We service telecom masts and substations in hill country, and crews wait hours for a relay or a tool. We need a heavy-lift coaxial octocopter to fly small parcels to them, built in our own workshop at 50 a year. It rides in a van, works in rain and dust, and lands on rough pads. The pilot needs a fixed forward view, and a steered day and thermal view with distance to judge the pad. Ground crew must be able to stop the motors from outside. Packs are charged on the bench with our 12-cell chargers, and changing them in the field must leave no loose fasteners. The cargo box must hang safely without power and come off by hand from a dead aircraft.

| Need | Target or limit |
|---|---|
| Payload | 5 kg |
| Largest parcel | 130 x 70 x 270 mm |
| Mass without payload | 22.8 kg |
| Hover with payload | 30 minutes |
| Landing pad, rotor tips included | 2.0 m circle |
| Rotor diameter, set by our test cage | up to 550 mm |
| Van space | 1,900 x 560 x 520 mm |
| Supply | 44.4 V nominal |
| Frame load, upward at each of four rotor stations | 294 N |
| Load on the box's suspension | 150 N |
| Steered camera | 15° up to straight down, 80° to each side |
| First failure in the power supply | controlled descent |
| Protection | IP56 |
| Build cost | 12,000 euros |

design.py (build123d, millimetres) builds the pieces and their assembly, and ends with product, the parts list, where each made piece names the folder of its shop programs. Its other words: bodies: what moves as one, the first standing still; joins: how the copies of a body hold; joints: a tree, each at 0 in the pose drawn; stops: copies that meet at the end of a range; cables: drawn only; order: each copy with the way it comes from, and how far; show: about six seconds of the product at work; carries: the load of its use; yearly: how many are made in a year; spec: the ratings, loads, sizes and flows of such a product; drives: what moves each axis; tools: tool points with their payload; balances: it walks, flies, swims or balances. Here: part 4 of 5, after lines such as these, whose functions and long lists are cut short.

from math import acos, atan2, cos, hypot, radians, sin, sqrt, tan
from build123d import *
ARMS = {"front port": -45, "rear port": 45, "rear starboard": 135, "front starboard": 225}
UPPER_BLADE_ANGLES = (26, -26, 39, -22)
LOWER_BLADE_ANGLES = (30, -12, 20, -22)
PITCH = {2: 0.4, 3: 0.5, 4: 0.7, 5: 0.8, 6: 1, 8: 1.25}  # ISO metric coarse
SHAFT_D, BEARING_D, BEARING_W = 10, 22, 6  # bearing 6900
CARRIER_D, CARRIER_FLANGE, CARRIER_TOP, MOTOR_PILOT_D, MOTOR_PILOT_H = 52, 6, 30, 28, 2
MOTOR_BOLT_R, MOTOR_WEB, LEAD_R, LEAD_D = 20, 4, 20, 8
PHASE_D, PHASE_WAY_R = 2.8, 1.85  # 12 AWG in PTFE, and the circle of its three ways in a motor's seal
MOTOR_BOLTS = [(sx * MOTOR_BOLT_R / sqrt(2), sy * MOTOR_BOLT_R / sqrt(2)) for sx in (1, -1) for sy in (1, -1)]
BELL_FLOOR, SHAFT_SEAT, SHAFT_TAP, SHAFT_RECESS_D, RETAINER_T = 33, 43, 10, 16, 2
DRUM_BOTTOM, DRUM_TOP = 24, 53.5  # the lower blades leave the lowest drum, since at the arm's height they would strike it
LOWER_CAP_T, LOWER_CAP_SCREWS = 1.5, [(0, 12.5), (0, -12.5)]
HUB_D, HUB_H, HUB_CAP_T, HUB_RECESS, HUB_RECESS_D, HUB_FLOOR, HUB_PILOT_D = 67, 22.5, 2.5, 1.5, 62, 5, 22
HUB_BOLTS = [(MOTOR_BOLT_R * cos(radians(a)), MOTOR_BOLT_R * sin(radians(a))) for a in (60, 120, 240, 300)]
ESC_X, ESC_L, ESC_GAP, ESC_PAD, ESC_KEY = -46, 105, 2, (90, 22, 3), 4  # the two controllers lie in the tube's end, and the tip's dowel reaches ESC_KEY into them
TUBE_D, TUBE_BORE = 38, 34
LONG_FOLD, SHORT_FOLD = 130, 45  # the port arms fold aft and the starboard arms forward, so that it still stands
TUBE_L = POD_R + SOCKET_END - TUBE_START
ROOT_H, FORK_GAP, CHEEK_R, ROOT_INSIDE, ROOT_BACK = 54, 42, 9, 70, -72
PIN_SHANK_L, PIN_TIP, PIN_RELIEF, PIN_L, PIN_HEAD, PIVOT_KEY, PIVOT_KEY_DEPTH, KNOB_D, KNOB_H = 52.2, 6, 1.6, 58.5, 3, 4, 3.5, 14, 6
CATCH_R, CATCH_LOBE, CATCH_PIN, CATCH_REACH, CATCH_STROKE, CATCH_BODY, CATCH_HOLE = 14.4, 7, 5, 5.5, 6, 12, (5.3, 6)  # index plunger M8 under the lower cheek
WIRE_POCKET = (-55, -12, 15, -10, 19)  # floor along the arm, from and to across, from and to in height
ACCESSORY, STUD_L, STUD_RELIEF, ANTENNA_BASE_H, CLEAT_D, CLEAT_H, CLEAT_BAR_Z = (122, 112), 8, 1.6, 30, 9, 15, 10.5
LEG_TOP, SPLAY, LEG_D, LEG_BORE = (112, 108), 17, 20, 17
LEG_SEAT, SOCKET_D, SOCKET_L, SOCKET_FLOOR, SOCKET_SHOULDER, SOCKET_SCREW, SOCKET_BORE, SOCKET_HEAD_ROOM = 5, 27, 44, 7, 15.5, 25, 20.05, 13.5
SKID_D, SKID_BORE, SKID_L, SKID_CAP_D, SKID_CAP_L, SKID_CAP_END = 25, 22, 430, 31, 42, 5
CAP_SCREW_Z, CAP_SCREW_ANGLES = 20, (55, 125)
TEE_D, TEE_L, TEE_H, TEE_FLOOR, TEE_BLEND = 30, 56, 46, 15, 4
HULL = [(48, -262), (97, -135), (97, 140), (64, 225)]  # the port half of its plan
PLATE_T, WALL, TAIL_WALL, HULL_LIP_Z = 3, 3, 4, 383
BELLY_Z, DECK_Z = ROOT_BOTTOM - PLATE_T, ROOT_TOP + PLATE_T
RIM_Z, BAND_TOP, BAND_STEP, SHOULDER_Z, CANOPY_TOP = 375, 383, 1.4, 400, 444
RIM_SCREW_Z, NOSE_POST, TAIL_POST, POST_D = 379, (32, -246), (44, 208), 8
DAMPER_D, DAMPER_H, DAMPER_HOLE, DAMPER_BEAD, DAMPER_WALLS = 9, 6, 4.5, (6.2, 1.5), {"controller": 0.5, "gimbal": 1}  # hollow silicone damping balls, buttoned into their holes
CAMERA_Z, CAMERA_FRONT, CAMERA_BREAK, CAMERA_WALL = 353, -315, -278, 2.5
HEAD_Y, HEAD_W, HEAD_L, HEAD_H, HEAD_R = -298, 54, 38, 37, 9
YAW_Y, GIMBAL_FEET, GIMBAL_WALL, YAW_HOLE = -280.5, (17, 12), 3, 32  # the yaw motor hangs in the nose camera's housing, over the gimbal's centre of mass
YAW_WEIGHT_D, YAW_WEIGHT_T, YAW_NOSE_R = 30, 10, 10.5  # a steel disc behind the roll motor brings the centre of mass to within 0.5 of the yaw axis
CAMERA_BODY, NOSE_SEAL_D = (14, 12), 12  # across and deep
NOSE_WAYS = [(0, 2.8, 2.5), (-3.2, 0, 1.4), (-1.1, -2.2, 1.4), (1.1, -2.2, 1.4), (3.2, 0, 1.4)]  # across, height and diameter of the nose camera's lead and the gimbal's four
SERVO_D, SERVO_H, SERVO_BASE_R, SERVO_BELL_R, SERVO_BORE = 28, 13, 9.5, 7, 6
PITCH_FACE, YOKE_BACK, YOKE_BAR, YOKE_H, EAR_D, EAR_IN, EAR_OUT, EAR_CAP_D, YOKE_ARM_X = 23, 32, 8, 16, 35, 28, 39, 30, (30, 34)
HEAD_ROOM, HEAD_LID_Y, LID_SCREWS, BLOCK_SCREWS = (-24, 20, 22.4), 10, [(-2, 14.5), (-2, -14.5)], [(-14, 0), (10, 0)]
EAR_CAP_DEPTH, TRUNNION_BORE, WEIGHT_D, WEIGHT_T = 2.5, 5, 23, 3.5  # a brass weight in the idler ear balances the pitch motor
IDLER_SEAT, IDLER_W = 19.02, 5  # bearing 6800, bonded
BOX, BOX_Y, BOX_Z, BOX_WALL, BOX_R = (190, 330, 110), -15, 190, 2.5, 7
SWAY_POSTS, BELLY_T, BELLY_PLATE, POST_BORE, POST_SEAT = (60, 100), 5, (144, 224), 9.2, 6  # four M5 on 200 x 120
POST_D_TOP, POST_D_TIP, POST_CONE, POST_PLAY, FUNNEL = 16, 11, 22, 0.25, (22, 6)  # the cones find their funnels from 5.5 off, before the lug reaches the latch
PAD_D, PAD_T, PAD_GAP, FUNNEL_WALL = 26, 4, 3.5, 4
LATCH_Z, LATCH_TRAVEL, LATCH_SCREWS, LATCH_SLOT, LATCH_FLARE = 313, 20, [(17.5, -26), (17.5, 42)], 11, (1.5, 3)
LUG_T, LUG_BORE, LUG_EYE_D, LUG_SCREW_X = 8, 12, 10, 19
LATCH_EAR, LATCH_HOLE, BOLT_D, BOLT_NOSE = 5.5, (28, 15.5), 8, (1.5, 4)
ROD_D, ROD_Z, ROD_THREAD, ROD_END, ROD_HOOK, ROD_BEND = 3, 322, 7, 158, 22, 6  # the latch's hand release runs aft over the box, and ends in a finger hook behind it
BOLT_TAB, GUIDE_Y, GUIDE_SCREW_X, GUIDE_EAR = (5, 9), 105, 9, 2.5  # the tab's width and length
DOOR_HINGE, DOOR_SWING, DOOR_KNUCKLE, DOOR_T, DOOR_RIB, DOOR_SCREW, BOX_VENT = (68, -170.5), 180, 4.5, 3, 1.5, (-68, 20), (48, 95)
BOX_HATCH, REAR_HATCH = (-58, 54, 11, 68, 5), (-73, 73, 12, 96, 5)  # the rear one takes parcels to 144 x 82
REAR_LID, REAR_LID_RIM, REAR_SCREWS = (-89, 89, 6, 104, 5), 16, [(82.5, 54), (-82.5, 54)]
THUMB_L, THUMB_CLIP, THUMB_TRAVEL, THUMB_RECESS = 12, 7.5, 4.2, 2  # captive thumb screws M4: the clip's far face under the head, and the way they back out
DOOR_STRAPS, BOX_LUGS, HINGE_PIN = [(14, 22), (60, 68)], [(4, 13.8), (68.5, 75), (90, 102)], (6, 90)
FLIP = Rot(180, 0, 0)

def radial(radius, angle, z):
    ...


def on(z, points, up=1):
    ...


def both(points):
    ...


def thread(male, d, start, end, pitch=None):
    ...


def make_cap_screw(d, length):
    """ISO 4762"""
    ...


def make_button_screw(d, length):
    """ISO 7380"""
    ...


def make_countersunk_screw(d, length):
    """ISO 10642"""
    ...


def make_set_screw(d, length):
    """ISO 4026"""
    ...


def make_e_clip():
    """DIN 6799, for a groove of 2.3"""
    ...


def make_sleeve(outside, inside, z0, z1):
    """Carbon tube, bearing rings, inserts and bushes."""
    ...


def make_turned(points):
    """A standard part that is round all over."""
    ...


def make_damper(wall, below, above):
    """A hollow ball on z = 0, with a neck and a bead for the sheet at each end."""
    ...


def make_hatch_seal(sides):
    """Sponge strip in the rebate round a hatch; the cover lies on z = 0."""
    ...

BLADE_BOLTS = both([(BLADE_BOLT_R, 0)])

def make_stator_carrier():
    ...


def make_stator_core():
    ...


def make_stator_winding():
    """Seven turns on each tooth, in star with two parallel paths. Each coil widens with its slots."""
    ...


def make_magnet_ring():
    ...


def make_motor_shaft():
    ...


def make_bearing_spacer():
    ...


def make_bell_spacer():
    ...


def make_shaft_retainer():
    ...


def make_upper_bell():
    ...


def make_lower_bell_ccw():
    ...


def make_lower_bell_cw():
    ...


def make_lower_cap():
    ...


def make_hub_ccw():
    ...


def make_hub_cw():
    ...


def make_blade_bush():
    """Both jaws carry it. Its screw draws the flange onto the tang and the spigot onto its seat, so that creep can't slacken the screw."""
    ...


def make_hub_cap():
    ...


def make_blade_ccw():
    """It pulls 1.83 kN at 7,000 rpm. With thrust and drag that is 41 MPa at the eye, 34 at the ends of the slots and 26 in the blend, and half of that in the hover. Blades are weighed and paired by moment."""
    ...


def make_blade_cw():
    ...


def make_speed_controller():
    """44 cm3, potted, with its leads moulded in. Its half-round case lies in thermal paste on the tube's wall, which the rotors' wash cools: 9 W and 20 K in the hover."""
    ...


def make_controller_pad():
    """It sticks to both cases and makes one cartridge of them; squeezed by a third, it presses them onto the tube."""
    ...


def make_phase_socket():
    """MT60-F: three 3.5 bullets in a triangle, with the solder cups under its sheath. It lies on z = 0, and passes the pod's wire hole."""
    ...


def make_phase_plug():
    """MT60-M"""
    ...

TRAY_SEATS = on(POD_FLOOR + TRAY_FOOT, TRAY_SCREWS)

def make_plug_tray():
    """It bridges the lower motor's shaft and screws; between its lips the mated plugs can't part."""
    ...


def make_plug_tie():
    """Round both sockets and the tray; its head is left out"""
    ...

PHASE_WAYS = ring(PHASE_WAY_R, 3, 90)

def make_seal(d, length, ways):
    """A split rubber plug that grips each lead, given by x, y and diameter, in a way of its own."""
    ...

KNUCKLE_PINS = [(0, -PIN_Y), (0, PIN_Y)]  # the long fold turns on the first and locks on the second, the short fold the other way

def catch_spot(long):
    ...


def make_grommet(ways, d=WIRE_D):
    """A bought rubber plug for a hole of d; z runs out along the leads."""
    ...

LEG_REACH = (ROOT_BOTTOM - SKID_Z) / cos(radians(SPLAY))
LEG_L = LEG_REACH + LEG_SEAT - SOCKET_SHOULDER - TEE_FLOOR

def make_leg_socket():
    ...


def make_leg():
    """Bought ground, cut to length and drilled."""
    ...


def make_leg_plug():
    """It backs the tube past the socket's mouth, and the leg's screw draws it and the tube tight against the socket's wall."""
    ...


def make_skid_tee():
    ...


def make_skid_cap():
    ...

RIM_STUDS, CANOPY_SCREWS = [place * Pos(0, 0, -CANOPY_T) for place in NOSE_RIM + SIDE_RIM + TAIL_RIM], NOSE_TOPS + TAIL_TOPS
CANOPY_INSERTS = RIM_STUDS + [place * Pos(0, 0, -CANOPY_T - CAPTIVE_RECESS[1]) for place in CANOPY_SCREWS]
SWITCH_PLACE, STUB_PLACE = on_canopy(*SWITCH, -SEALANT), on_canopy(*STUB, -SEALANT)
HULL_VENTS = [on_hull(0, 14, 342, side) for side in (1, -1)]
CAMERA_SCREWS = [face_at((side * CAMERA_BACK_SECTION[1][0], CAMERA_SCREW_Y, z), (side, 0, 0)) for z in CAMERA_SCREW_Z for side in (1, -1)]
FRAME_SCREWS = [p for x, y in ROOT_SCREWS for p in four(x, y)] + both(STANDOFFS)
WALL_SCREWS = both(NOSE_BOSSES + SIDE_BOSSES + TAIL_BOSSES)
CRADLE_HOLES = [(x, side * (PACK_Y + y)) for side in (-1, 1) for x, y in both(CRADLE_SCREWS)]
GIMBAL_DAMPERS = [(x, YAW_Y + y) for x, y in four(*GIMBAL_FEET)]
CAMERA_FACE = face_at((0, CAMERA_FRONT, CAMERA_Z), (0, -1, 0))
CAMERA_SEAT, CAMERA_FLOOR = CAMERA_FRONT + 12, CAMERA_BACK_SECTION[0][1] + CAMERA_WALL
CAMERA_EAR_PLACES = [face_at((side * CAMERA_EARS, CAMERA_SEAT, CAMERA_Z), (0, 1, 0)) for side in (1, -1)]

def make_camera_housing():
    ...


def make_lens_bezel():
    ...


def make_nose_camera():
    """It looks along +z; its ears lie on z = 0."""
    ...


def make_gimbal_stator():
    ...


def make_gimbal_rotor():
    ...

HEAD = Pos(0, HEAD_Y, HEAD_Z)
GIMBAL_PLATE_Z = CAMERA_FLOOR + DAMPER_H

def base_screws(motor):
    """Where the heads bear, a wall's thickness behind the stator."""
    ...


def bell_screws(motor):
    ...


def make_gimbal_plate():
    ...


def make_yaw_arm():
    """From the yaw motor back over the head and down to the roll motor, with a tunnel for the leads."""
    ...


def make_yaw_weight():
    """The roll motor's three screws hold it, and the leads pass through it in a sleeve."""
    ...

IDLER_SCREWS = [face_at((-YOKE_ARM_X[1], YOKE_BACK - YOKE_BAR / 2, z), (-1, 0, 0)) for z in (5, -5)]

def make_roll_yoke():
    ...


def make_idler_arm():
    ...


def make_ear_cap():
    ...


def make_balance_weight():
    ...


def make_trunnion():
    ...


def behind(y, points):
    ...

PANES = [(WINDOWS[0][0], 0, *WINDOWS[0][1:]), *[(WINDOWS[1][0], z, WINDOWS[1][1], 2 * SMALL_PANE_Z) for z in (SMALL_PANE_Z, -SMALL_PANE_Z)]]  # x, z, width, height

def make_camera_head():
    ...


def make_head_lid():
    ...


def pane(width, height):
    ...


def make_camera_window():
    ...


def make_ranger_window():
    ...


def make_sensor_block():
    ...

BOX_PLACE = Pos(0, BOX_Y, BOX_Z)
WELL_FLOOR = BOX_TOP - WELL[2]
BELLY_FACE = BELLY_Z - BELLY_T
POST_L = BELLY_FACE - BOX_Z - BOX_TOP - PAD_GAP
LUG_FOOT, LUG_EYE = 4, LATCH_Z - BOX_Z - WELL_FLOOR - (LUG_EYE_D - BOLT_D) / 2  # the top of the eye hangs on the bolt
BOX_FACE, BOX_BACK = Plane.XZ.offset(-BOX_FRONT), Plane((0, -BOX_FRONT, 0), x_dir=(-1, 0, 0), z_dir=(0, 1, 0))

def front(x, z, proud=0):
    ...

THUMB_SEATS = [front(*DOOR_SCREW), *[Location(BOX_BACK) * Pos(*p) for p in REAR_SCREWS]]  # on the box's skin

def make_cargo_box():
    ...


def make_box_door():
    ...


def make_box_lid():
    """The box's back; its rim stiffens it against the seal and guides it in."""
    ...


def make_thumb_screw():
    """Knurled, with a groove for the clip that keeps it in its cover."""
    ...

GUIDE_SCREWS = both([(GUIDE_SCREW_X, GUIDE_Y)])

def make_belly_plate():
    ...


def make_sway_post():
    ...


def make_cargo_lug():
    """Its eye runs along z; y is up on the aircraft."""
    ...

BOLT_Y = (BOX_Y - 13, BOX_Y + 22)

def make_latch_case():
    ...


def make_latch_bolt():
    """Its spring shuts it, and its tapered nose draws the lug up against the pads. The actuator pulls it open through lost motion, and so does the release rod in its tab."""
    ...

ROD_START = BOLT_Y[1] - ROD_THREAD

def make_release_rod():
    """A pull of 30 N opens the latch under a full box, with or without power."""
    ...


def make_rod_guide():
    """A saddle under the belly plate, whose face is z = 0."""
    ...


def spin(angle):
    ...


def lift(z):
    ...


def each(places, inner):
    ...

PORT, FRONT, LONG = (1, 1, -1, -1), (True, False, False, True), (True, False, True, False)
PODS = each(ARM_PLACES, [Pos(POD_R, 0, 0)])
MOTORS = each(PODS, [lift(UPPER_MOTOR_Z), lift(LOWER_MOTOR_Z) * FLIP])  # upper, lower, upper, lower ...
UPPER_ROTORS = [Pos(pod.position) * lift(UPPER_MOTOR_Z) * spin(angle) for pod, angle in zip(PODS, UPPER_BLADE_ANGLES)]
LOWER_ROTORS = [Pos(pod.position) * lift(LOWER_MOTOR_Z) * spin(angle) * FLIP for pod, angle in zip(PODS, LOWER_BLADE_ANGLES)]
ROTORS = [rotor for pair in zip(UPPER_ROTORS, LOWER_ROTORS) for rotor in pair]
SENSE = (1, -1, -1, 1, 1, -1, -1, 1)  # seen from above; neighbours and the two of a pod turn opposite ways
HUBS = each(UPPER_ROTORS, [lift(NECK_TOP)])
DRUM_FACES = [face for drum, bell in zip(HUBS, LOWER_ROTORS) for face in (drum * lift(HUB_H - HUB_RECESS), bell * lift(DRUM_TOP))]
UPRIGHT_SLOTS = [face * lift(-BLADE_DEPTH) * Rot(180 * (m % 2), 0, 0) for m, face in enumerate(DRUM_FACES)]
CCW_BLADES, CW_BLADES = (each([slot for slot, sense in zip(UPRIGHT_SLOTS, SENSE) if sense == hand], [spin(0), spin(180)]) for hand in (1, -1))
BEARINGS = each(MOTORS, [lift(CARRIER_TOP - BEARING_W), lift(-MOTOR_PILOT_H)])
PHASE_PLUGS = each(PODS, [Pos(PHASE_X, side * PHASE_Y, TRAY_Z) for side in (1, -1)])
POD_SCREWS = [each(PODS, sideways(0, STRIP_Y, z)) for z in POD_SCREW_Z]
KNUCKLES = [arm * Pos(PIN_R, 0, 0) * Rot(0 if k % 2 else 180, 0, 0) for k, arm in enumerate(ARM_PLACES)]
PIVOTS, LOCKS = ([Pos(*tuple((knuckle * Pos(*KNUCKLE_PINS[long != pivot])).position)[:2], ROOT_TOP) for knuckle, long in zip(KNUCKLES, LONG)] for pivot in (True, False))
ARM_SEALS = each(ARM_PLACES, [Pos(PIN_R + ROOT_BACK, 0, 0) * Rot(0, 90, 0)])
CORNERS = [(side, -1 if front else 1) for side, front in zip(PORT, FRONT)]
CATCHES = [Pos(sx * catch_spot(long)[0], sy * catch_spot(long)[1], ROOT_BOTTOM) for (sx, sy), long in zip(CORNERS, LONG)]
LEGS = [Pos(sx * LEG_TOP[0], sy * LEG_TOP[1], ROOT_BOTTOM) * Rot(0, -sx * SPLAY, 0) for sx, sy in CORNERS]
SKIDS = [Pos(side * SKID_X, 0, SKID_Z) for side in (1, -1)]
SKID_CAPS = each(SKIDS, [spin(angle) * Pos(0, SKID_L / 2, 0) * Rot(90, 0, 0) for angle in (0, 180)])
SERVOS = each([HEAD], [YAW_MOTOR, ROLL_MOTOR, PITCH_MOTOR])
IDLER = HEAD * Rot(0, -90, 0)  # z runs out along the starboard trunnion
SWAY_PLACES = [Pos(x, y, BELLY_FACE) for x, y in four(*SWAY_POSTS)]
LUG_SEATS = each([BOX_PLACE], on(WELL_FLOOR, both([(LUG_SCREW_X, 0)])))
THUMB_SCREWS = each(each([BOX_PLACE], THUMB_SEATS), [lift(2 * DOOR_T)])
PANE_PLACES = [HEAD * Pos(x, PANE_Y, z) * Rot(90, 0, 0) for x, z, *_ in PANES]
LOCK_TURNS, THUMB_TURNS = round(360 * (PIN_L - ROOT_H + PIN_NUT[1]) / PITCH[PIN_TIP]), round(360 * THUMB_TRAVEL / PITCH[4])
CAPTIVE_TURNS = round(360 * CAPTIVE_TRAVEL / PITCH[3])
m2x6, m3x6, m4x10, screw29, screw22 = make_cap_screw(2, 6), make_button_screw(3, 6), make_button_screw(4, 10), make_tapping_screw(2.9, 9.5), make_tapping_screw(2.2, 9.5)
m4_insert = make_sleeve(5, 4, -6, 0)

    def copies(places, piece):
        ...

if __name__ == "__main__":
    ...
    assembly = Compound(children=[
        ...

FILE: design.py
        *copies(each(PODS, [Pos(), FLIP]), make_speed_controller()),  # Speed controller
        *copies(PODS, make_controller_pad()),  # Controller pad
        *copies(PODS, make_plug_tray()),  # Plug tray
        *copies(each(PODS, TRAY_SEATS), m3x6),  # Tray screw
        *copies(PHASE_PLUGS, make_phase_socket()),  # Phase socket
        *copies(PHASE_PLUGS, make_phase_plug()),  # Phase plug
        *copies(PODS, make_plug_tie()),  # Plug tie
        *copies(each(MOTORS, [Pos(0, -LEAD_R, -MOTOR_WEB)]), make_seal(LEAD_D, MOTOR_WEB + CARRIER_FLANGE, [(x, y, PHASE_D) for x, y in PHASE_WAYS])),  # Phase seal
        *copies(each(MOTORS, on(-MOTOR_WEB, MOTOR_BOLTS, -1)), make_cap_screw(4, 10)),  # Motor screw
        *copies(MOTORS, make_stator_carrier()),  # Stator carrier
        *copies(MOTORS, make_stator_core()),  # Stator core
        *copies(MOTORS, make_stator_winding()),  # Stator winding
        *copies(BEARINGS, make_sleeve(BEARING_D, 13.9, 0, BEARING_W)),  # Motor bearing outer
        *copies(BEARINGS, make_sleeve(13.8, SHAFT_D, 0, BEARING_W)),  # Motor bearing inner
        *copies(each(ROTORS, [lift(BEARING_W - MOTOR_PILOT_H)]), make_bearing_spacer()),  # Bearing spacer
        *copies(each(ROTORS, [lift(CARRIER_TOP)]), make_bell_spacer()),  # Bell spacer
        *copies(ROTORS, make_motor_shaft()),  # Motor shaft
        *copies(each(ROTORS, [lift(-MOTOR_PILOT_H - RETAINER_T)]), make_shaft_retainer()),  # Shaft retainer
        *copies(each(ROTORS, [lift(-MOTOR_PILOT_H - RETAINER_T) * FLIP]), make_button_screw(5, 10)),  # Shaft screw
        *copies(ROTORS, make_magnet_ring()),  # Magnet ring
        *copies(UPPER_ROTORS, make_upper_bell()),  # Upper bell
        *copies(LOWER_ROTORS[1::2], make_lower_bell_ccw()),  # Lower bell CCW
        *copies(LOWER_ROTORS[::2], make_lower_bell_cw()),  # Lower bell CW
        *copies(HUBS[::2], make_hub_ccw()),  # Hub CCW
        *copies(HUBS[1::2], make_hub_cw()),  # Hub CW
        *copies(each(HUBS, on(HUB_FLOOR, HUB_BOLTS)), make_cap_screw(4, 12)),  # Hub screw
        *copies(each(HUBS, [lift(HUB_H)]), make_hub_cap()),  # Hub cap
        *copies(each(HUBS, [lift(HUB_H + HUB_CAP_T)]), make_countersunk_screw(3, 10)),  # Hub cap screw
        *copies(each(LOWER_ROTORS, [lift(DRUM_TOP)]), make_lower_cap()),  # Lower cap
        *copies(each(LOWER_ROTORS, on(DRUM_TOP + LOWER_CAP_T, LOWER_CAP_SCREWS)), m3x6),  # Lower cap screw
        *copies(CCW_BLADES, make_blade_ccw()),  # Blade CCW
        *copies(CW_BLADES, make_blade_cw()),  # Blade CW
        *copies(each(DRUM_FACES, on(0, BLADE_BOLTS)), make_blade_bush()),  # Blade bush
        *copies(each(DRUM_FACES, on(0, BLADE_BOLTS)), make_countersunk_screw(5, 20)),  # Blade screw
        *copies(each(LEGS, [lift(LEG_SEAT)]), make_leg_socket()),  # Leg socket
        *copies(each(LEGS, [lift(LEG_SEAT - SOCKET_FLOOR) * FLIP]), make_cap_screw(8, 20)),  # Socket screw
        *copies(each(LEGS, [radial(SOCKET_D / 2 - 0.025, -90, LEG_SEAT - SOCKET_SCREW)]), make_button_screw(4, 16)),  # Leg screw
        *copies(each(LEGS, [lift(TEE_FLOOR - LEG_REACH)]), make_leg()),  # Leg
        *copies(each(LEGS, [lift(LEG_SEAT - SOCKET_SHOULDER)]), make_leg_plug()),  # Leg plug
        *copies(each(LEGS, [lift(-LEG_REACH)]), make_skid_tee()),  # Skid tee
        *copies(each(SKIDS, [Rot(90, 0, 0)]), make_sleeve(SKID_D, SKID_BORE, SKID_CAP_END - SKID_L / 2, SKID_L / 2 - SKID_CAP_END)),  # Skid
        *copies(SKID_CAPS, make_skid_cap()),  # Skid cap
        *copies(each(SKID_CAPS, [radial(SKID_D / 2 + 3, a, CAP_SCREW_Z) for a in CAP_SCREW_ANGLES]), make_set_screw(3, 3)),  # Skid screw
        Pos() * make_camera_housing(),  # Camera housing-1
        *copies(CAMERA_SCREWS, screw29),  # Housing screw
        CAMERA_FACE * make_lens_bezel(),  # Lens bezel-1
        CAMERA_FACE * make_sleeve(19.6, 0, -4, -2),  # Lens glass-1
        Pos(0, CAMERA_SEAT, CAMERA_Z) * Rot(90, 0, 0) * make_nose_camera(),  # Nose camera-1
        *copies(each(CAMERA_EAR_PLACES, [lift(2)]), screw22),  # Camera screw
        Pos(0, YAW_Y, GIMBAL_PLATE_Z) * make_gimbal_plate(),  # Gimbal plate-1
        *copies(on(CAMERA_FLOOR, GIMBAL_DAMPERS), make_damper(DAMPER_WALLS["gimbal"], CAMERA_WALL, GIMBAL_WALL)),  # Gimbal mount
        Pos(0, YAW_Y, GIMBAL_PLATE_Z) * make_sleeve(LEAD_D, SERVO_BORE, 0, GIMBAL_WALL + 1),  # Gimbal sleeve-1
        Pos(0, HULL[0][1] + WALL, CAMERA_Z) * spin(-90) * Rot(0, 90, 0) * make_grommet(NOSE_WAYS, NOSE_SEAL_D),  # Nose seal-1
        CAMERA_FACE * make_sleeve(15, 13.75, -8, -4),  # Lens seal-1
        *copies(SERVOS, make_gimbal_stator()),  # Gimbal stator
        *copies(SERVOS, make_gimbal_rotor()),  # Gimbal rotor
        *copies([place for motor in SERVOS[::2] for place in base_screws(motor)], m2x6),  # Gimbal stator screw
        SERVOS[1] * lift(-GIMBAL_WALL - YAW_WEIGHT_T) * make_yaw_weight(),  # Yaw weight-1
        SERVOS[1] * lift(-GIMBAL_WALL - YAW_WEIGHT_T) * make_sleeve(LEAD_D, SERVO_BORE, 0, YAW_WEIGHT_T),  # Lead sleeve-2
        *copies(each(base_screws(SERVOS[1]), [lift(YAW_WEIGHT_T)]), make_cap_screw(2, YAW_WEIGHT_T + 6)),  # Weight screw
        *copies([place for motor in SERVOS for place in bell_screws(motor)], m2x6),  # Gimbal rotor screw
        HEAD * make_yaw_arm(),  # Yaw arm-1
        HEAD * make_roll_yoke(),  # Roll yoke-1
        HEAD * make_idler_arm(),  # Idler arm-1
        *copies(each([HEAD], IDLER_SCREWS), screw22),  # Idler screw
        IDLER * lift(EAR_IN) * make_sleeve(19, 13, 0, IDLER_W),  # Idler bearing outer-1
        IDLER * lift(EAR_IN) * make_sleeve(12.9, 10, 0, IDLER_W),  # Idler bearing inner-1
        *copies([HEAD * Rot(0, side * 90, 0) * lift(EAR_OUT) for side in (1, -1)], make_ear_cap()),  # Ear cap
        IDLER * lift(EAR_OUT + EAR_CAP_DEPTH - WEIGHT_T) * make_balance_weight(),  # Balance weight-1
        IDLER * lift(HEAD_W / 2) * make_trunnion(),  # Trunnion-1
        IDLER * lift(HEAD_W / 2) * make_sleeve(TRUNNION_BORE, 3, -3, 6),  # Trunnion sleeve-1
        HEAD * make_camera_head(),  # Camera head-1
        HEAD * make_head_lid(),  # Head lid-1
        *copies(each([HEAD], behind(HEAD_LID_Y + GIMBAL_WALL, LID_SCREWS)), screw22),  # Lid screw
        HEAD * make_sensor_block(),  # Sensor block-1
        *copies(each([HEAD], behind(HEAD_LID_Y + GIMBAL_WALL, BLOCK_SCREWS)), m2x6),  # Sensor screw
        PANE_PLACES[0] * make_camera_window(),  # Camera window-1
        PANE_PLACES[1] * make_ranger_window(),  # Ranger window-1
        PANE_PLACES[2] * pane(*PANES[2][2:]),  # Thermal window-1
        lift(BELLY_FACE) * make_belly_plate(),  # Belly plate-1
        *copies(SWAY_PLACES, make_sway_post()),  # Sway post
        *copies(each(SWAY_PLACES, [lift(-POST_L)]), make_sleeve(PAD_D, FUNNEL[0], -PAD_T, 0)),  # Sway pad
        *copies(each(SWAY_PLACES, [lift(-POST_SEAT) * FLIP]), make_cap_screw(5, 16)),  # Belly screw
        Pos() * make_latch_case(),  # Latch case-1
        Pos(0, BOLT_Y[1], LATCH_Z) * Rot(90, 0, 0) * make_latch_bolt(),  # Latch bolt-1
        Pos(0, ROD_START, ROD_Z) * make_release_rod(),  # Release rod-1
        Pos(0, GUIDE_Y, BELLY_FACE) * make_rod_guide(),  # Rod guide-1
        *copies(on(BELLY_FACE - GUIDE_EAR, GUIDE_SCREWS, -1), m3x6),  # Guide screw
        *copies(on(BELLY_FACE - LATCH_EAR, both(LATCH_SCREWS), -1), make_cap_screw(4, 10)),  # Latch screw
        BOX_PLACE * make_cargo_box(),  # Cargo box-1
        *copies(LUG_SEATS + each(each([BOX_PLACE], THUMB_SEATS), [lift(-THUMB_RECESS)]), m4_insert),  # Box insert

        BOX_PLACE * lift(WELL_FLOOR) * Rot(90, 0, 0) * make_cargo_lug(),  # Cargo lug-1
        BOX_PLACE * lift(WELL_FLOOR + LUG_EYE) * Rot(90, 0, 0) * make_sleeve(LUG_BORE, LUG_EYE_D, -LUG_T / 2, LUG_T / 2),  # Lug bush-1
        *copies(each(LUG_SEATS, [lift(LUG_FOOT)]), m4x10),  # Lug screw
        BOX_PLACE * front(*BOX_VENT, DOOR_RIB) * make_turned([(0, -5), (5, -5), (5, 0), (8, 0), (8, 3, 1), (5.5, 3), (5.5, 7, 1), (3, 7), (3, 5), (0, 5)]),  # Box vent-1
        BOX_PLACE * Pos(*DOOR_HINGE, HINGE_PIN[0]) * make_sleeve(4, 0, 0, HINGE_PIN[1]),  # Door pin-1
        BOX_PLACE * Location(BOX_FACE) * make_hatch_seal(BOX_HATCH),  # Door seal-1
        BOX_PLACE * make_box_door(),  # Box door-1
        BOX_PLACE * Location(BOX_BACK) * make_hatch_seal(REAR_HATCH),  # Lid seal-1
        BOX_PLACE * make_box_lid(),  # Box lid-1
        *copies(THUMB_SCREWS, make_thumb_screw()),  # Thumb screw
        *copies(each(THUMB_SCREWS, [lift(-THUMB_CLIP)]), make_e_clip()),  # Thumb clip
    ])


# ================================================================ the product
def n(piece, *numbers):
    return [f"{piece}-{k}" for k in numbers or (1,)]


def share(piece, index, count=1):
    """The copies of a piece that belong to arm, motor or leg number index, count to each."""
    return n(piece, *range(index * count + 1, (index + 1) * count + 1))


def xyz(place):
    return [round(v, 4) for v in place.position]


def way(place, direction=(0, 0, 1)):
    return [round(v, 6) for v in (place * Pos(*direction)).position - place.position]


def put(names, direction=None, travel=40):
    names = [names] if isinstance(names, str) else names
    return {"put": names, "from": list(direction), "travel": travel} if direction else {"put": names}


def drive_in(piece, places, first=1, travel=25):
    """Screws, inserts and the like go in along their own axes; those that are parallel share a step."""
    steps = {}
    for k, place in enumerate(places):
        steps.setdefault(tuple(v + 0.0 for v in way(place)), []).append(f"{piece}-{first + k}")
    return [put(names, direction, travel) for direction, names in steps.items()]


def group(name, *steps):
    return {"group": name, "steps": list(steps)}


UP, DOWN, AFT, FORE, TO_PORT, TO_STARBOARD = (0, 0, 1), (0, 0, -1), (0, 1, 0), (0, -1, 0), (1, 0, 0), (-1, 0, 0)
ROOTS = ["Arm root B-1", "Arm root A-1", "Arm root B-2", "Arm root A-2"]
CAPTIVES = [f"{side} {end} canopy screw" for end in ("nose", "tail") for side in ("port", "starboard")]
THUMBS = ["door screw", "starboard lid screw", "port lid screw"]
SEALS = ["Arm seal-1", "Arm seal-2", "Antenna arm seal-1", "Arm seal-3"]
ROTOR_NAMES = [f"{arm} {level} rotor" for arm in ARMS for level in ("upper", "lower")]
HANDS = ["CCW" if sense > 0 else "CW" for sense in SENSE]
DRUMS = [f"{'Lower bell' if m % 2 else 'Hub'} {hand}-{m // 4 + 1}" for m, hand in enumerate(HANDS)]
BELLS = [DRUMS[m] if m % 2 else f"Upper bell-{m // 2 + 1}" for m in range(8)]
BLADES = [share(f"Blade {hand}", m // 2, 2) for m, hand in enumerate(HANDS)]
INSERT_HOSTS = ["Nose hull-1"] * 4 + n("Side wall", 1, 2) + ["Tail hull-1"] * 2 + ["Nose hull-1"] * 2 + ["Tail hull-1"] * 2


def motor_steps(m):
    out, back = (DOWN, UP) if m % 2 else (UP, DOWN)
    outer, inner = share("Motor bearing outer", m, 2), share("Motor bearing inner", m, 2)
    return [
        group(f"bell {m + 1}", put(BELLS[m]), put(share("Magnet ring", m), back), put(share("Motor shaft", m), out, 60), put(share("Bell spacer", m), back)),
        group(f"motor {m + 1}", put(share("Stator carrier", m)), put([outer[0], inner[0]], out), put(share("Bearing spacer", m), back), put([outer[1], inner[1]], back),
              put(share("Stator core", m) + share("Stator winding", m), out), put(f"@bell {m + 1}", out, 50), put(share("Shaft retainer", m), back), put(share("Shaft screw", m), back))]


def drive_steps(m):
    """A motor goes onto its web, and the split seal round its leads into the hole that they pass."""
    out, back = (DOWN, UP) if m % 2 else (UP, DOWN)
    return [put(f"@motor {m + 1}", out), put(share("Phase seal", m), back), put(share("Motor screw", m, 4), back, 50)]


def arm_steps(k):
    """The controllers slide into the tube, supply leads first, and the pod goes on open. The loop in the upper motor's leads lets it be plugged in before the pod is shut."""
    out, back, upper, lower = way(PODS[k], (1, 0, 0)), way(PODS[k], (-1, 0, 0)), 2 * k, 2 * k + 1
    bushes, across = each([KNUCKLES[k]], on(0, KNUCKLE_PINS) + on(0, KNUCKLE_PINS, -1)), way(PODS[k], (0, -1, 0))
    return [
        *motor_steps(upper), *motor_steps(lower),
        group(f"upper drive {k + 1}", put(share("Motor plate", k)), *drive_steps(upper)),
        group(f"pod {k + 1}", put(share("Pod housing", k)), *drive_steps(lower), put(share("Plug tray", k), UP), put(share("Tray screw", k, 2), UP), put(share("Tip clamp", k), back, 60),
              put(share("Tip dowel", k), UP), *drive_in("Pod screw", POD_SCREWS[1][upper:upper + 2], upper + 1)),
        group(f"controllers {k + 1}", put(share("Speed controller", upper)), put(share("Controller pad", k), across), put(share("Speed controller", lower), across)),
        *[group(f"phases {m + 1}", put(share("Phase socket", m)), put(share("Phase plug", m), out)) for m in (upper, lower)],
        group(f"arm {k + 1}", put(share("Knuckle", k)), *drive_in("Hinge bush", bushes, 4 * k + 1), put(share("Arm grommet", k), back), put(share("Tube collar", k), out, 60), put(share("Arm tube", k), out, 60),
              put(share("Tube dowel", k), DOWN), put(f"@controllers {k + 1}", out, ESC_L + 20), put(f"@pod {k + 1}", UP, 100), put(share("Clamp cap", k), DOWN), put(share("Pinch screw", k, 2), UP),
              {"put": share("Pod seal", k), "path": [[6 * v for v in out], [0, 0, 40]]}, put(f"@phases {lower + 1}", UP), put(f"@phases {upper + 1}", UP), {"put": share("Plug tie", k), "in_place": "tied"},
              put(f"@upper drive {k + 1}", UP), *drive_in("Plate screw", POD_SCREWS[0][upper:upper + 2], upper + 1)),
        group(f"lock {k + 1}", put(share("Lock pin", k)), put(share("Lock ring", k), DOWN, 70))]


def root_group(k):
    dowels = share("Root dowel", k, 4)
    return group(f"root {k + 1}", put(ROOTS[k]), put(dowels[2:], UP), put(dowels[:2] + share("Pin nut", k, 2), DOWN))


def catch(k):
    return share("Catch body", k) + share("Catch pin", k)


def blade_steps(m):
    k, out = m // 2, DOWN if m % 2 else UP
    blades = [put(name, way(UPRIGHT_SLOTS[m], (side, 0, 0))) for name, side in zip(BLADES[m], (1, -1))]
    drum = [] if m % 2 else [put(DRUMS[m], UP), put(share("Hub screw", k, 4), UP)]
    cap = [put(share("Lower cap", k), DOWN), put(share("Lower cap screw", k, 2), DOWN)] if m % 2 else [put(share("Hub cap", k), UP), put(share("Hub cap screw", k), UP)]
    return [*drum, *blades, put(share("Blade bush", m, 2), out), put(share("Blade screw", m, 2), out), *cap]


def gear_steps(side):
    legs, down = (2 * side, 2 * side + 1), way(LEGS[2 * side], DOWN)
    ends = [AFT if CORNERS[k][1] > 0 else FORE for k in legs]
    return [
        *[step for k in legs for step in (
            group(f"leg {k + 1}", put(share("Leg", k)), put(share("Leg plug", k), way(LEGS[k]), 60)),
            put(share("Leg socket", k), down), put(share("Socket screw", k), down, 70), put(f"@leg {k + 1}", down), put(share("Leg screw", k), FORE))],
        group(f"skid {side + 1}", put(share("Skid", side)), *[put(share("Skid tee", k), end, 150) for k, end in zip(legs, ends)],
              *drive_in("Skid cap", each(SKID_CAPS[2 * side:2 * side + 2], [FLIP]), 2 * side + 1, 50),
              *drive_in("Skid screw", each(SKID_CAPS[2 * side:2 * side + 2], [radial(1, a, 0) for a in CAP_SCREW_ANGLES]), 4 * side + 1)),
        put(f"@skid {side + 1}", down)]


def captive(numbers, direction):
    """Thumb screws go through their cover, and their clips on from the side."""
    return [put(n("Thumb screw", *numbers), direction), *[put(f"Thumb clip-{k}", way(THUMB_SCREWS[k - 1], (-1, 0, 0)), 6) for k in numbers]]


def hull_group(name, host, *more):
    return group(name, put(host), *[put(f"Canopy insert-{k + 1}", way(place), 10) for k, place in enumerate(CANOPY_INSERTS) if INSERT_HOSTS[k] == host], *more)


def servo(k):
    return share("Gimbal stator", k) + share("Gimbal rotor", k)


ORDER = [
    put("Lower plate-1"), put(share("Clinch nut", 0, 4), UP), *[step for k in range(4) for step in (root_group(k), put(f"@root {k + 1}", UP))],
    put(share("Standoff", 0, 6), UP), put(share("Lower frame screw", 0, len(FRAME_SCREWS)), DOWN),
    *[put(seal, way(place, DOWN), 15) for seal, place in zip(SEALS, ARM_SEALS)],
    hull_group("nose", "Nose hull-1", put("Nose seal-1", AFT, 12)), hull_group("port wall", "Side wall-1"), hull_group("starboard wall", "Side wall-2"),
    hull_group("tail", "Tail hull-1", put("Compass-1", FORE), put(n("Compass screw", 1, 2), FORE), put("Socket gasket-1", AFT), put("Arming socket-1", AFT), put("Socket nut-1", FORE)),
    put("@nose", UP, 90), put("@tail", UP, 90), put("@port wall", UP, 70), put("@starboard wall", UP, 70), put(share("Hull screw", 0, len(WALL_SCREWS)), DOWN),
    *drive_in("Hull vent", HULL_VENTS),
    *[group(f"board {k + 1}", put(share("Power board", k)), put(share("Motor socket", k, 4) + share("Pack socket", k), side)) for k, side in enumerate((FORE, AFT))],
    group("power stack", put("Board carrier-1"), put("@board 1", FORE), put("@board 2", AFT), put(share("Board screw", 0, 4), FORE), put(share("Board screw", 1, 4), AFT)),
    put("@power stack", UP, 90), put(n("Carrier screw", 1, 2), DOWN),
    *gear_steps(0), *gear_steps(1),
    *[step for k in range(4) for step in (*arm_steps(k), put(f"@arm {k + 1}", way(PODS[k], (1, 0, 0))), put(share("Pivot pin", k), UP, 70), put(f"@lock {k + 1}", UP, 70), put(catch(k), DOWN, 20))],
    *[{"put": n("Motor plug", *numbers), "path": [[side * 10, 0, 0], [0, 0, 70]]} for numbers, side in (((2, 8), 1), ((1, 7), 1), ((4, 6), -1), ((3, 5), -1))],
    put("Upper plate-1", UP, 50), put(share("Upper frame screw", 0, len(FRAME_SCREWS)), UP), put(n("Carrier screw", 3, 4) + share("Deck grommet", 0, 7), UP),
    put(n("Blanking screw", 1, 2) + ["Antenna base-1", "Tether post-1"], UP), put("Antenna jack-1", UP), put("Rod antenna-1", UP), put("Tether bar-1", TO_PORT),
    *[put(share(piece, k, count), side, 15) for k, side in enumerate((TO_PORT, TO_STARBOARD)) for piece, count in (("Panel seal", 1), ("Side panel", 1), ("Panel screw", 4))],
    put(share("Rubber mount", 0, 4), UP), put(["Flight controller-1", "Image processor-1", "Radio-1"], UP), put(share("Module screw", 0, 4), UP),
    group("yaw drive", put("Gimbal plate-1"), put(servo(0), DOWN), put(share("Gimbal stator screw", 0, 3) + ["Gimbal sleeve-1"], UP), put(share("Gimbal mount", 0, 4), DOWN)),
    group("nose camera", put("Camera housing-1"), put("Lens bezel-1", FORE), put("Lens seal-1", FORE), put("Lens glass-1", FORE), {"put": ["@yaw drive"], "path": [[0, 0, 8], [0, 60, 0]]},
          {"put": ["Nose camera-1"], "path": [[0, 3, 0], [0, 0, 2], [0, 60, 0]]}, put(n("Camera screw", 1, 2), AFT, 60)),
    put("@nose camera", FORE), *drive_in("Housing screw", CAMERA_SCREWS),
    group("sensors", put("Head lid-1"), put("Sensor block-1", FORE), put(n("Sensor screw", 1, 2), AFT)),
    group("head", put("Camera head-1"), put(servo(2), TO_PORT), put(share("Gimbal rotor screw", 2, 3), TO_STARBOARD, 60), put("Trunnion-1", TO_STARBOARD), put("Trunnion sleeve-1", TO_STARBOARD),
          put(["Camera window-1", "Ranger window-1", "Thermal window-1"], FORE), put("@sensors", AFT), put(n("Lid screw", 1, 2), AFT)),
    group("idler", put("Idler arm-1"), put(["Idler bearing outer-1", "Idler bearing inner-1"], TO_PORT)),
    group("idler cap", put("Ear cap-2"), put("Balance weight-1", TO_PORT)),
    group("gimbal", put("Roll yoke-1"), put(servo(1), AFT), put(share("Gimbal rotor screw", 1, 3), FORE), put("@head", TO_STARBOARD, 80), put(share("Gimbal stator screw", 1, 3), TO_PORT),
          put("@idler", TO_STARBOARD), put(n("Idler screw", 1, 2), TO_STARBOARD), put("Ear cap-1", TO_PORT), put("@idler cap", TO_STARBOARD)),
    put("Yaw arm-1", DOWN), put(share("Gimbal rotor screw", 0, 3), DOWN, 60), put("@gimbal", FORE, 80), put("Yaw weight-1", AFT), put("Lead sleeve-2", AFT), put(share("Weight screw", 0, 3), AFT),
    put(n("Battery cradle", 1, 2), UP, 100), put(share("Cradle screw", 0, len(CRADLE_HOLES)), DOWN), put(n("Pack pad", 1, 2), UP, 100),
    group("latch", put(["Latch case-1", "Latch bolt-1"]), put("Release rod-1", AFT, 60)),
    group("belly mount", put("Belly plate-1"), put("@latch", DOWN), put(share("Latch screw", 0, 4), DOWN), put("Rod guide-1", DOWN), put(n("Guide screw", 1, 2), DOWN)),
    put("@belly mount", DOWN), put("Lead sleeve-1", DOWN), put(share("Sway post", 0, 4), DOWN), put(share("Belly screw", 0, 4), DOWN), put(share("Sway pad", 0, 4), DOWN),
    put(n("Battery", 1, 2), UP, 100), {"put": share("Battery strap", 0, 4), "in_place": "tied"}, put(n("Pack plug", 1, 2), UP), put("Canopy seal-1", UP, 60), *drive_in("Rim stud", RIM_STUDS, travel=12),
    group("canopy", put("Canopy-1"), put(["GNSS receiver-1", "Heading antenna-1"], DOWN, 90), put(n("Sealing washer", 1, 2), UP, 10), put(n("GNSS screw", 1, 2), UP), put("Switch guard-1", way(SWITCH_PLACE)),
          put("Stop switch-1", way(SWITCH_PLACE)), put("Switch nut-1", way(SWITCH_PLACE, DOWN), 15), put("Stub seat-1", UP), put("Stub antenna-1", UP), *drive_in("Retaining washer", CANOPY_SCREWS, travel=10)),
    put("@canopy", UP, 120), *drive_in("Canopy screw", CANOPY_SCREWS, travel=12),
    group("lug", put("Cargo lug-1"), put("Lug bush-1", FORE)), group("door", put("Box door-1"), *captive([1], FORE)), group("lid", put("Box lid-1"), *captive([2, 3], AFT)),
    group("box", put("Cargo box-1"), put(n("Box insert", 1, 2), UP), put("Box insert-3", FORE), put(n("Box insert", 4, 5), AFT), put("@lug", UP), put(n("Lug screw", 1, 2), UP), put("Box vent-1", FORE),
          put("Door seal-1", FORE), put("@door", FORE), put("Door pin-1", UP, 120), put("Lid seal-1", AFT), put("@lid", AFT)),
    {"put": ["@box"], "from": list(DOWN), "travel": 60, "aside": {name: [0, LATCH_TRAVEL, 0] for name in ("Latch bolt-1", "Release rod-1")}},
    *[step for m in range(8) for step in blade_steps(m)], put("Arming plug-1", AFT, 20)]

BODIES = {
    "frame": ["Lower plate-1"],
    **{f"{arm} arm": [name for piece, count in (
        ("Knuckle", 1), ("Hinge bush", 4), ("Arm grommet", 1), ("Tube collar", 1), ("Arm tube", 1), ("Tube dowel", 1), ("Tip dowel", 1), ("Tip clamp", 1), ("Clamp cap", 1), ("Pinch screw", 2),
        ("Pod housing", 1), ("Pod seal", 1), ("Motor plate", 1), ("Plate screw", 2), ("Pod screw", 2), ("Plug tray", 1), ("Tray screw", 2), ("Phase socket", 2), ("Phase plug", 2), ("Plug tie", 1),
        ("Speed controller", 2), ("Controller pad", 1), ("Phase seal", 2), ("Motor screw", 8), ("Stator carrier", 2), ("Stator core", 2), ("Stator winding", 2), ("Motor bearing outer", 4)) for name in share(piece, k, count)] for k, arm in enumerate(ARMS)},
    **{f"{arm} lock": share("Lock pin", k) + share("Lock ring", k) for k, arm in enumerate(ARMS)},
    **{f"{arm} catch": share("Catch pin", k) for k, arm in enumerate(ARMS)},
    **{rotor: [*sorted({BELLS[m], DRUMS[m]}), *BLADES[m],
               *[name for piece, count in (("Magnet ring", 1), ("Motor shaft", 1), ("Motor bearing inner", 2), ("Bearing spacer", 1), ("Bell spacer", 1), ("Shaft retainer", 1), ("Shaft screw", 1), ("Blade bush", 2), ("Blade screw", 2))
                 for name in share(piece, m, count)],
               *[name for piece, count in ((("Lower cap", 1), ("Lower cap screw", 2)) if m % 2 else (("Hub screw", 4), ("Hub cap", 1), ("Hub cap screw", 1))) for name in share(piece, m // 2, count)]]
       for m, rotor in enumerate(ROTOR_NAMES)},
    "yaw arm": ["Yaw arm-1", "Gimbal rotor-1", "Gimbal stator-2", "Yaw weight-1", "Lead sleeve-2", *share("Gimbal rotor screw", 0, 3), *share("Weight screw", 0, 3)],
    "roll yoke": ["Roll yoke-1", "Idler arm-1", "Idler bearing outer-1", "Gimbal rotor-2", "Gimbal stator-3", "Balance weight-1", *n("Idler screw", 1, 2), *n("Ear cap", 1, 2),
                  *share("Gimbal rotor screw", 1, 3), *share("Gimbal stator screw", 1, 3)],
    "camera head": ["Camera head-1", "Head lid-1", "Trunnion-1", "Trunnion sleeve-1", "Idler bearing inner-1", "Sensor block-1", "Camera window-1", "Ranger window-1", "Thermal window-1", "Gimbal rotor-3",
                    *n("Lid screw", 1, 2), *n("Sensor screw", 1, 2), *share("Gimbal rotor screw", 2, 3)],
    "latch bolt": ["Latch bolt-1", "Release rod-1"],
    "box": ["Cargo box-1", "Cargo lug-1", "Lug bush-1", "Box vent-1", "Door pin-1", "Door seal-1", "Lid seal-1", *share("Box insert", 0, 5), *n("Lug screw", 1, 2)],
    "canopy": ["Canopy-1", "GNSS receiver-1", "Heading antenna-1", "Switch guard-1", "Stop switch-1", "Switch nut-1", "Stub seat-1", "Stub antenna-1",
               *n("GNSS screw", 1, 2), *n("Sealing washer", 1, 2), *share("Retaining washer", 0, 4)],
    **{name: share("Canopy screw", k) for k, name in enumerate(CAPTIVES)},
    "door": ["Box door-1"], "lid": ["Box lid-1"],
    **{name: share("Thumb screw", k) + share("Thumb clip", k) for k, name in enumerate(THUMBS)}}

HULLS = ["Nose hull-1", "Tail hull-1", "Side wall-1", "Side wall-2"]
LOCKED_THREADS = [  # the screw, how many go into each host, and the hosts
    *[(screw, count, share(host, 0, hosts)) for screw, count, host, hosts in (
        ("Shaft screw", 1, "Motor shaft", 8), ("Motor screw", 4, "Stator carrier", 8), ("Hub screw", 4, "Upper bell", 4),
        ("Pinch screw", 2, "Clamp cap", 4), ("Plate screw", 2, "Motor plate", 4), ("Pod screw", 2, "Pod housing", 4), ("Tray screw", 2, "Pod housing", 4), ("Leg screw", 1, "Leg plug", 4),
        ("Belly screw", 1, "Clinch nut", 4), ("Latch screw", 4, "Belly plate", 1), ("Guide screw", 2, "Belly plate", 1), ("Release rod", 1, "Latch bolt", 1), ("Lug screw", 1, "Box insert", 2), ("Cradle screw", 4, "Battery cradle", 2))],
    ("Blade screw", 2, DRUMS), ("Hub cap screw", 1, DRUMS[::2]), ("Lower cap screw", 2, DRUMS[1::2]), ("Pivot pin", 1, n("Pin nut", 1, 3, 5, 7)), ("Socket screw", 1, ROOTS),
    ("Catch body", 1, ROOTS), ("Antenna jack", 1, ["Antenna base-1"]), ("Rim stud", 1, share("Canopy insert", 0, len(RIM_STUDS)))]
JOINS = [
    *[[f"Clinch nut-{k}", "Lower plate-1", "press"] for k in range(1, 5)], ["Lug bush-1", "Cargo lug-1", "press"], ["Arming plug-1", "Arming socket-1", "press"],
    *[[name, root, "press"] for k, root in enumerate(ROOTS) for name in share("Root dowel", k, 4) + share("Pin nut", k, 2)],
    *[[f"Thumb clip-{k}", f"Thumb screw-{k}", "snap"] for k in (1, 2, 3)],
    *[[f"Canopy insert-{k + 1}", host, "press"] for k, host in enumerate(INSERT_HOSTS)], *[[f"Box insert-{k}", "Cargo box-1", "press"] for k in range(1, 6)],  # knurled, and melted in
    *[[f"Battery strap-{k + 1}", f"Battery-{k // 2 + 1}", "tie"] for k in range(4)],  # drawn tight round pack and cradle, and closed by hook and loop
    *[join for socket, plug, count in (("Motor socket", "Motor plug", 4), ("Pack socket", "Pack plug", 1)) for k in range(2 * count) for join in (
        [f"{socket}-{k + 1}", f"Power board-{k // count + 1}", "solder"], [f"{plug}-{k + 1}", f"{socket}-{k + 1}", "press"])],  # plugs hold by their sprung contacts and pull out by hand
    *[join for m in range(1, 9) for join in ([f"Phase plug-{m}", f"Phase socket-{m}", "press"], [f"Plug tie-{(m + 1) // 2}", f"Phase socket-{m}", "tie"])],
    *[[f"Plug tie-{k}", f"Plug tray-{k}", "tie"] for k in range(1, 5)],
    # A pod's plug chamber is dry: each lead enters through a seal, the bearings have two lips each, and anaerobic sealant closes the motors' flanges, the motor plate's spigot and the screws.
    *[[f"Motor plate-{k}", f"Pod housing-{k}", "glue"] for k in range(1, 5)],
    *[[f"Stator carrier-{m + 1}", f"{'Pod housing' if m % 2 else 'Motor plate'}-{m // 2 + 1}", "glue"] for m in range(8)],
    *[[a, b, "glue"] for a, b in (
        *[(name, "Canopy-1") for name in share("Retaining washer", 0, 4)], ("Heading antenna-1", "Canopy-1"), ("Balance weight-1", "Ear cap-2"), ("Thermal window-1", "Camera head-1"),
        ("Hull vent-1", "Nose hull-1"), ("Hull vent-2", "Nose hull-1"), ("Switch guard-1", "Canopy-1"), ("Stub seat-1", "Canopy-1"), ("Stub antenna-1", "Stub seat-1"), ("Tether bar-1", "Tether post-1"),
        ("Lens bezel-1", "Camera housing-1"), ("Lens glass-1", "Lens bezel-1"), ("Trunnion-1", "Camera head-1"), ("Idler bearing outer-1", "Idler arm-1"), ("Ear cap-1", "Roll yoke-1"),
        ("Ear cap-2", "Idler arm-1"), ("Camera window-1", "Camera head-1"), ("Ranger window-1", "Camera head-1"), ("Box vent-1", "Cargo box-1"), ("Door pin-1", "Cargo box-1"))],
    *[[a, b, "glue"] for a, b in (  # self-adhesive sponge and pads
        ("Canopy seal-1", "Upper plate-1"), ("Panel seal-1", "Side wall-1"), ("Panel seal-2", "Side wall-2"), ("Door seal-1", "Cargo box-1"), ("Lid seal-1", "Cargo box-1"),
        *zip(share("Sway pad", 0, 4), share("Sway post", 0, 4)), *zip(share("Pack pad", 0, 2), share("Battery cradle", 0, 2)),
        *[(f"Controller pad-{m // 2 + 1}", f"Speed controller-{m + 1}") for m in range(8)])],
    # The hull's walls and the belly plate are bonded with MS polymer, whose bead also closes their gaps to the arm roots, and the latch's lead sleeve and the dowels' holes in the floor. The roots lie dry on the plates, on their dowels.
    *[[wall, plate, "glue"] for wall in HULLS for plate in ("Lower plate-1", "Upper plate-1")], ["Camera housing-1", "Nose hull-1", "glue"], ["Belly plate-1", "Lower plate-1", "glue"],
    # Anaerobic adhesive of medium strength on these threads, which a key undoes; the frame's and the gimbal's screws in metal have it too
    *[[name, host, "glue"] for screw, count, hosts in LOCKED_THREADS for k, host in enumerate(hosts) for name in share(screw, k, count)],
    # Rubber is drawn at the size of its hole, as it sits
    *[[f"Deck grommet-{k}", "Upper plate-1", "press"] for k in range(1, 8)], ["Lead sleeve-1", "Lower plate-1", "press"], ["Gimbal sleeve-1", "Gimbal plate-1", "press"], ["Trunnion sleeve-1", "Trunnion-1", "press"],
    ["Lead sleeve-2", "Yaw weight-1", "press"], ["Nose seal-1", "Nose hull-1", "press"], ["Lens seal-1", "Lens bezel-1", "press"],
    *[[f"{mount}-{k}", host, "snap"] for mount, hosts in (("Rubber mount", ("Upper plate-1", "Flight controller-1")), ("Gimbal mount", ("Camera housing-1", "Gimbal plate-1"))) for host in hosts for k in range(1, 5)],
    *[join for k in range(1, 5) for join in ([SEALS[k - 1], ROOTS[k - 1], "press"], [f"Arm grommet-{k}", f"Knuckle-{k}", "press"], [f"Pod seal-{k}", f"Pod housing-{k}", "press"])],
    *[[f"Phase seal-{m}", f"Stator carrier-{m}", "press"] for m in range(1, 9)],
    # Bearings, tubes and motors
    ["Idler bearing inner-1", "Trunnion-1", "press"],
    *[join for k in range(1, 5) for join in (
        [f"Arm tube-{k}", f"Knuckle-{k}", "glue"], [f"Tube collar-{k}", f"Arm tube-{k}", "glue"], [f"Tip clamp-{k}", f"Arm tube-{k}", "clamp"],
        [f"Tube dowel-{k}", f"Knuckle-{k}", "glue"], [f"Tip dowel-{k}", f"Tip clamp-{k}", "glue"],
        [f"Leg plug-{k}", f"Leg-{k}", "glue"], [f"Leg-{k}", f"Skid tee-{k}", "glue"], [f"Skid tee-{k}", f"Skid-{(k + 1) // 2}", "glue"],
        *[[bush, f"Knuckle-{k}", "press"] for bush in share("Hinge bush", k - 1, 4)])],
    *[join for m in range(8) for join in (
        [f"Stator core-{m + 1}", f"Stator carrier-{m + 1}", "glue"], [f"Magnet ring-{m + 1}", BELLS[m], "glue"], [f"Motor shaft-{m + 1}", BELLS[m], "glue"],
        *[[outer, f"Stator carrier-{m + 1}", "press"] for outer in share("Motor bearing outer", m, 2)])]]

# For folding, the blades are turned along their arms, the lock pins come out and the catches are pulled; the short folds go first.
# Let go, a catch springs into the folded arm's knuckle, and the lock pin is stowed in its own holes again.
STOWED = {rotor: round((list(ARMS.values())[m // 2] - (UPPER_BLADE_ANGLES, LOWER_BLADE_ANGLES)[m % 2][m // 2] + 90) % 180 - 90) * SENSE[m] for m, rotor in enumerate(ROTOR_NAMES)}
UNLOCKED = {f"{arm} lock": LOCK_TURNS for arm in ARMS}
PULLED = {f"{arm} catch": CATCH_STROKE for arm in ARMS}
FOLDS = [LONG_FOLD if long else SHORT_FOLD for long in LONG]
SHORT_FOLDED, LONG_FOLDED = ({f"{arm} fold": fold for arm, fold in zip(ARMS, FOLDS) if fold == angle} for angle in (SHORT_FOLD, LONG_FOLD))
JOINTS = [
    *[{"name": f"{arm} lock", "type": "screw", "on": "frame", "moves": f"{arm} lock", "at": xyz(LOCKS[k]), "axis": UP, "pitch": PITCH[PIN_TIP], "range": [0, LOCK_TURNS], "comes_out": True} for k, arm in enumerate(ARMS)],
    *[{"name": f"{arm} catch", "type": "slide", "on": "frame", "moves": f"{arm} catch", "at": xyz(CATCHES[k]), "axis": DOWN, "range": [0, CATCH_STROKE], "holds_by": catch(k)} for k, arm in enumerate(ARMS)],
    *[{"name": f"{arm} fold", "type": "hinge", "on": "frame", "moves": f"{arm} arm", "at": xyz(PIVOTS[k]), "axis": UP, "range": [0, FOLDS[k]],
       "after": {**UNLOCKED, **PULLED, **STOWED, **(SHORT_FOLDED if LONG[k] else {})}, "holds_by": [f"Catch pin-{k + 1}", f"Knuckle-{k + 1}"]} for k, arm in enumerate(ARMS)],
    *[{"name": rotor, "type": "hinge", "on": f"{list(ARMS)[m // 2]} arm", "moves": rotor, "at": xyz(MOTORS[m]), "axis": [0, 0, SENSE[m]]} for m, rotor in enumerate(ROTOR_NAMES)],
    {"name": "gimbal yaw", "type": "hinge", "on": "frame", "moves": "yaw arm", "at": xyz(SERVOS[0]), "axis": UP, "range": [-90, 90]},
    {"name": "gimbal roll", "type": "hinge", "on": "yaw arm", "moves": "roll yoke", "at": xyz(SERVOS[1]), "axis": FORE, "range": [-25, 25]},  # all that the nose camera above it leaves
    {"name": "gimbal pitch", "type": "hinge", "on": "roll yoke", "moves": "camera head", "at": xyz(SERVOS[2]), "axis": TO_STARBOARD, "range": [-90, 20]},
    {"name": "cargo latch", "type": "slide", "on": "frame", "moves": "latch bolt", "at": [0, BOX_Y, LATCH_Z], "axis": AFT, "range": [0, LATCH_TRAVEL]},
    {"name": "cargo drop", "type": "slide", "on": "frame", "moves": "box", "at": [0, BOX_Y, LATCH_Z], "axis": DOWN, "range": [0, BOX_Z - 4], "after": {"cargo latch": LATCH_TRAVEL}, "comes_out": True,
     "holds_by": ["Latch bolt-1", "Cargo lug-1"]},
    {"name": "door", "type": "hinge", "on": "box", "moves": "door", "at": xyz(BOX_PLACE * Pos(*DOOR_HINGE, 0)), "axis": UP, "range": [0, DOOR_SWING], "after": {THUMBS[0]: THUMB_TURNS},
     "holds_by": ["Thumb screw-1", "Box door-1"]},
    {"name": "lid", "type": "slide", "on": "box", "moves": "lid", "at": xyz(BOX_PLACE * Location(BOX_BACK) * Pos(0, REAR_SCREWS[0][1])), "axis": AFT, "range": [0, REAR_LID_RIM],
     "after": {name: THUMB_TURNS for name in THUMBS[1:]}, "comes_out": True, "holds_by": ["Thumb screw-2", "Box lid-1"]},
    # To change the packs, the canopy lifts off its studs. Off their threads, its four screws hang in it by their washers, and go with it.
    {"name": "canopy", "type": "slide", "on": "frame", "moves": "canopy", "at": [0, 0, RIM_SCREW_Z], "axis": UP, "range": [0, DECK_Z - RIM_Z + 5],
     "after": {name: CAPTIVE_TURNS for name in CAPTIVES}, "comes_out": True, "holds_by": ["Canopy screw-1", "Canopy-1"]},
    *[{"name": name, "type": "screw", "on": "frame", "moves": name, "at": xyz(place), "axis": way(place), "pitch": PITCH[3], "range": [0, CAPTIVE_TURNS], "comes_out": True} for name, place in zip(CAPTIVES, CANOPY_SCREWS)],
    # Off its thread, a thumb screw hangs in its cover by its clip, and goes with the cover.
    *[{"name": name, "type": "screw", "on": "box", "moves": name, "at": xyz(place), "axis": way(place), "pitch": PITCH[4], "range": [0, THUMB_TURNS], "comes_out": True} for name, place in zip(THUMBS, THUMB_SCREWS)]]

GRAPHITE, OLIVE, DARK = "#3a3a3c anodised aluminium", "#6b694a paint", "#2c2d30 plastic"


def made(name, material, finish, **more):
    return name, {"folder": name.lower().replace(" ", "_"), "material": material, "finish": finish, **more}


def bought(name, what, finish=None, material=None, grams=None, **more):
    return name, {"bought": what, **{key: value for key, value in (("finish", finish), ("material", material), ("grams", grams)) if value}, **more}


AL6061, AL7075, STAINLESS, PIN_STEEL, BRASS = "aluminium 6061-T6", "aluminium 7075-T6", "stainless steel 303", "stainless steel 420", "brass C360"
STATOR = "wound stator 6218, 24 slots, 210 rpm/V, 50 V 60 A, varnished"
GIMBAL_MOTOR = "hollow-shaft gimbal motor 2804, 12 V 0.8 A, with limit pin, encoder and CAN driver"
LATCH = "linear servo actuator as cargo latch, 12 V 1 A, bolt 8 with 20 stroke, shut by a 12 N spring, with position switch and M3 tab for a manual override"
CATCH = "index plunger M8, pin 5, stroke 6, with spring and pull ring, stainless"
PIN_THREADS = [thread(True, PIN_TIP, (0, 0, -PIN_SHANK_L - PIN_RELIEF), (0, 0, -PIN_L))]
STUD_THREADS = [thread(True, 6, (0, 0, -STUD_RELIEF), (0, 0, -STUD_L))]


def root_threads(side):
    (x, y), (cx, cy) = ACCESSORY, catch_spot(side < 0)
    return [thread(False, 8, (cx, side * cy, -FORK_GAP / 2), (cx, side * cy, -ROOT_H / 2)), thread(False, 6, (x, side * y, ROOT_H / 2), (x, side * y, WIRE_POCKET[4]))]


PIECES = dict([
    made("Lower plate", AL7075, GRAPHITE), made("Upper plate", AL7075, GRAPHITE), made("Side panel", AL6061, GRAPHITE), made("Belly plate", AL6061, GRAPHITE),
    made("Gimbal plate", AL6061, GRAPHITE), made("Lower cap", AL6061, GRAPHITE),
    made("Arm root A", AL7075, GRAPHITE, threads=root_threads(1)), made("Arm root B", AL7075, GRAPHITE, threads=root_threads(-1)), made("Knuckle", AL7075, GRAPHITE),
    made("Pivot pin", PIN_STEEL, "stainless steel", threads=PIN_THREADS), made("Lock pin", PIN_STEEL, "blackened steel", threads=PIN_THREADS),
    *[made(name, AL6061, GRAPHITE) for name in (
        "Standoff", "Tube collar", "Tip clamp", "Clamp cap", "Pod housing", "Motor plate", "Stator carrier", "Upper bell", "Lower bell CCW", "Lower bell CW", "Hub CCW", "Hub CW", "Hub cap",
        "Leg socket", "Leg plug", "Lens bezel", "Ear cap", "Sway post", "Cargo lug", "Battery cradle")],
    made("Balance weight", BRASS, "brass"), made("Yaw weight", STAINLESS, "blackened steel"),
    made("Release rod", "stainless steel 304", "stainless steel", threads=[thread(True, ROD_D, (0, 0, 0), (0, ROD_THREAD + 2, 0))]),
    made("Antenna base", AL6061, GRAPHITE, threads=STUD_THREADS), made("Tether post", STAINLESS, "stainless steel", threads=STUD_THREADS),
    *[made(name, STAINLESS, "stainless steel") for name in ("Motor shaft", "Bearing spacer", "Bell spacer", "Shaft retainer", "Blade bush", "Trunnion")],
    made("Blade CCW", "PA6-GF30", "#8e8e92 plastic"), made("Blade CW", "PA6-GF30", "#8e8e92 plastic"),
    made("Skid cap", AL6061, "#242426 anodised aluminium"), made("Canopy", "ASA", OLIVE), made("Cargo box", "PA12", OLIVE), made("Box door", "PA12", OLIVE), made("Box lid", "PA12", OLIVE),
    *[made(name, "PA12", DARK) for name in (
        "Nose hull", "Tail hull", "Side wall", "Skid tee", "Board carrier", "Plug tray", "Rod guide", "Switch guard", "Stub seat", "Yaw arm", "Roll yoke", "Idler arm", "Camera head", "Head lid")],
    made("Camera housing", "PA12", "#45464a plastic"), made("Camera window", "acrylic", "clear"), made("Ranger window", "acrylic", "clear"), made("Power board", "FR4", "green plastic"),
    bought("Arm tube", f"woven carbon tube {TUBE_D} x {TUBE_BORE} x {TUBE_L:.0f}, drilled", "#48484a plastic", "carbon fibre", 140),
    bought("Leg", f"woven carbon tube {LEG_D} x {LEG_BORE} x {LEG_L:.0f}, ground and drilled", "#303032 plastic", "carbon fibre", 42),
    bought("Skid", f"woven carbon tube {SKID_D} x {SKID_BORE} x {SKID_L - 2 * SKID_CAP_END}", "#303032 plastic", "carbon fibre", 72),
    bought("Stator core", STATOR, "blackened steel", "electrical steel M270-35A", 180), bought("Stator winding", STATOR, "copper", "copper", 105),
    bought("Magnet ring", "outrunner rotor ring 70 x 63 x 20, 28 NdFeB poles N42SH", "blackened steel", "steel", 100),
    bought("Motor bearing outer", "BEARING 6900"), bought("Motor bearing inner", "BEARING 6900"), bought("Idler bearing outer", "BEARING 6800"), bought("Idler bearing inner", "BEARING 6800"),
    bought("Speed controller", "sensorless in-tube ESC 12S 80 A, 50 V, potted IP67 in a half-round aluminium case 34 x 16 x 105, with flying leads, speed governor and opto-isolated CAN with current report", GRAPHITE, None, 80),
    bought("Phase socket", "MT60-F three-pole socket 60 A, with sheath", "#e0b020 plastic", None, 5), bought("Phase plug", "MT60-M three-pole plug 60 A, with sheath", "#e0b020 plastic", None, 5),
    bought("Plug tie", "cable tie 2.5 x 140", "black plastic", "PA6", 0.3, flexible=True),
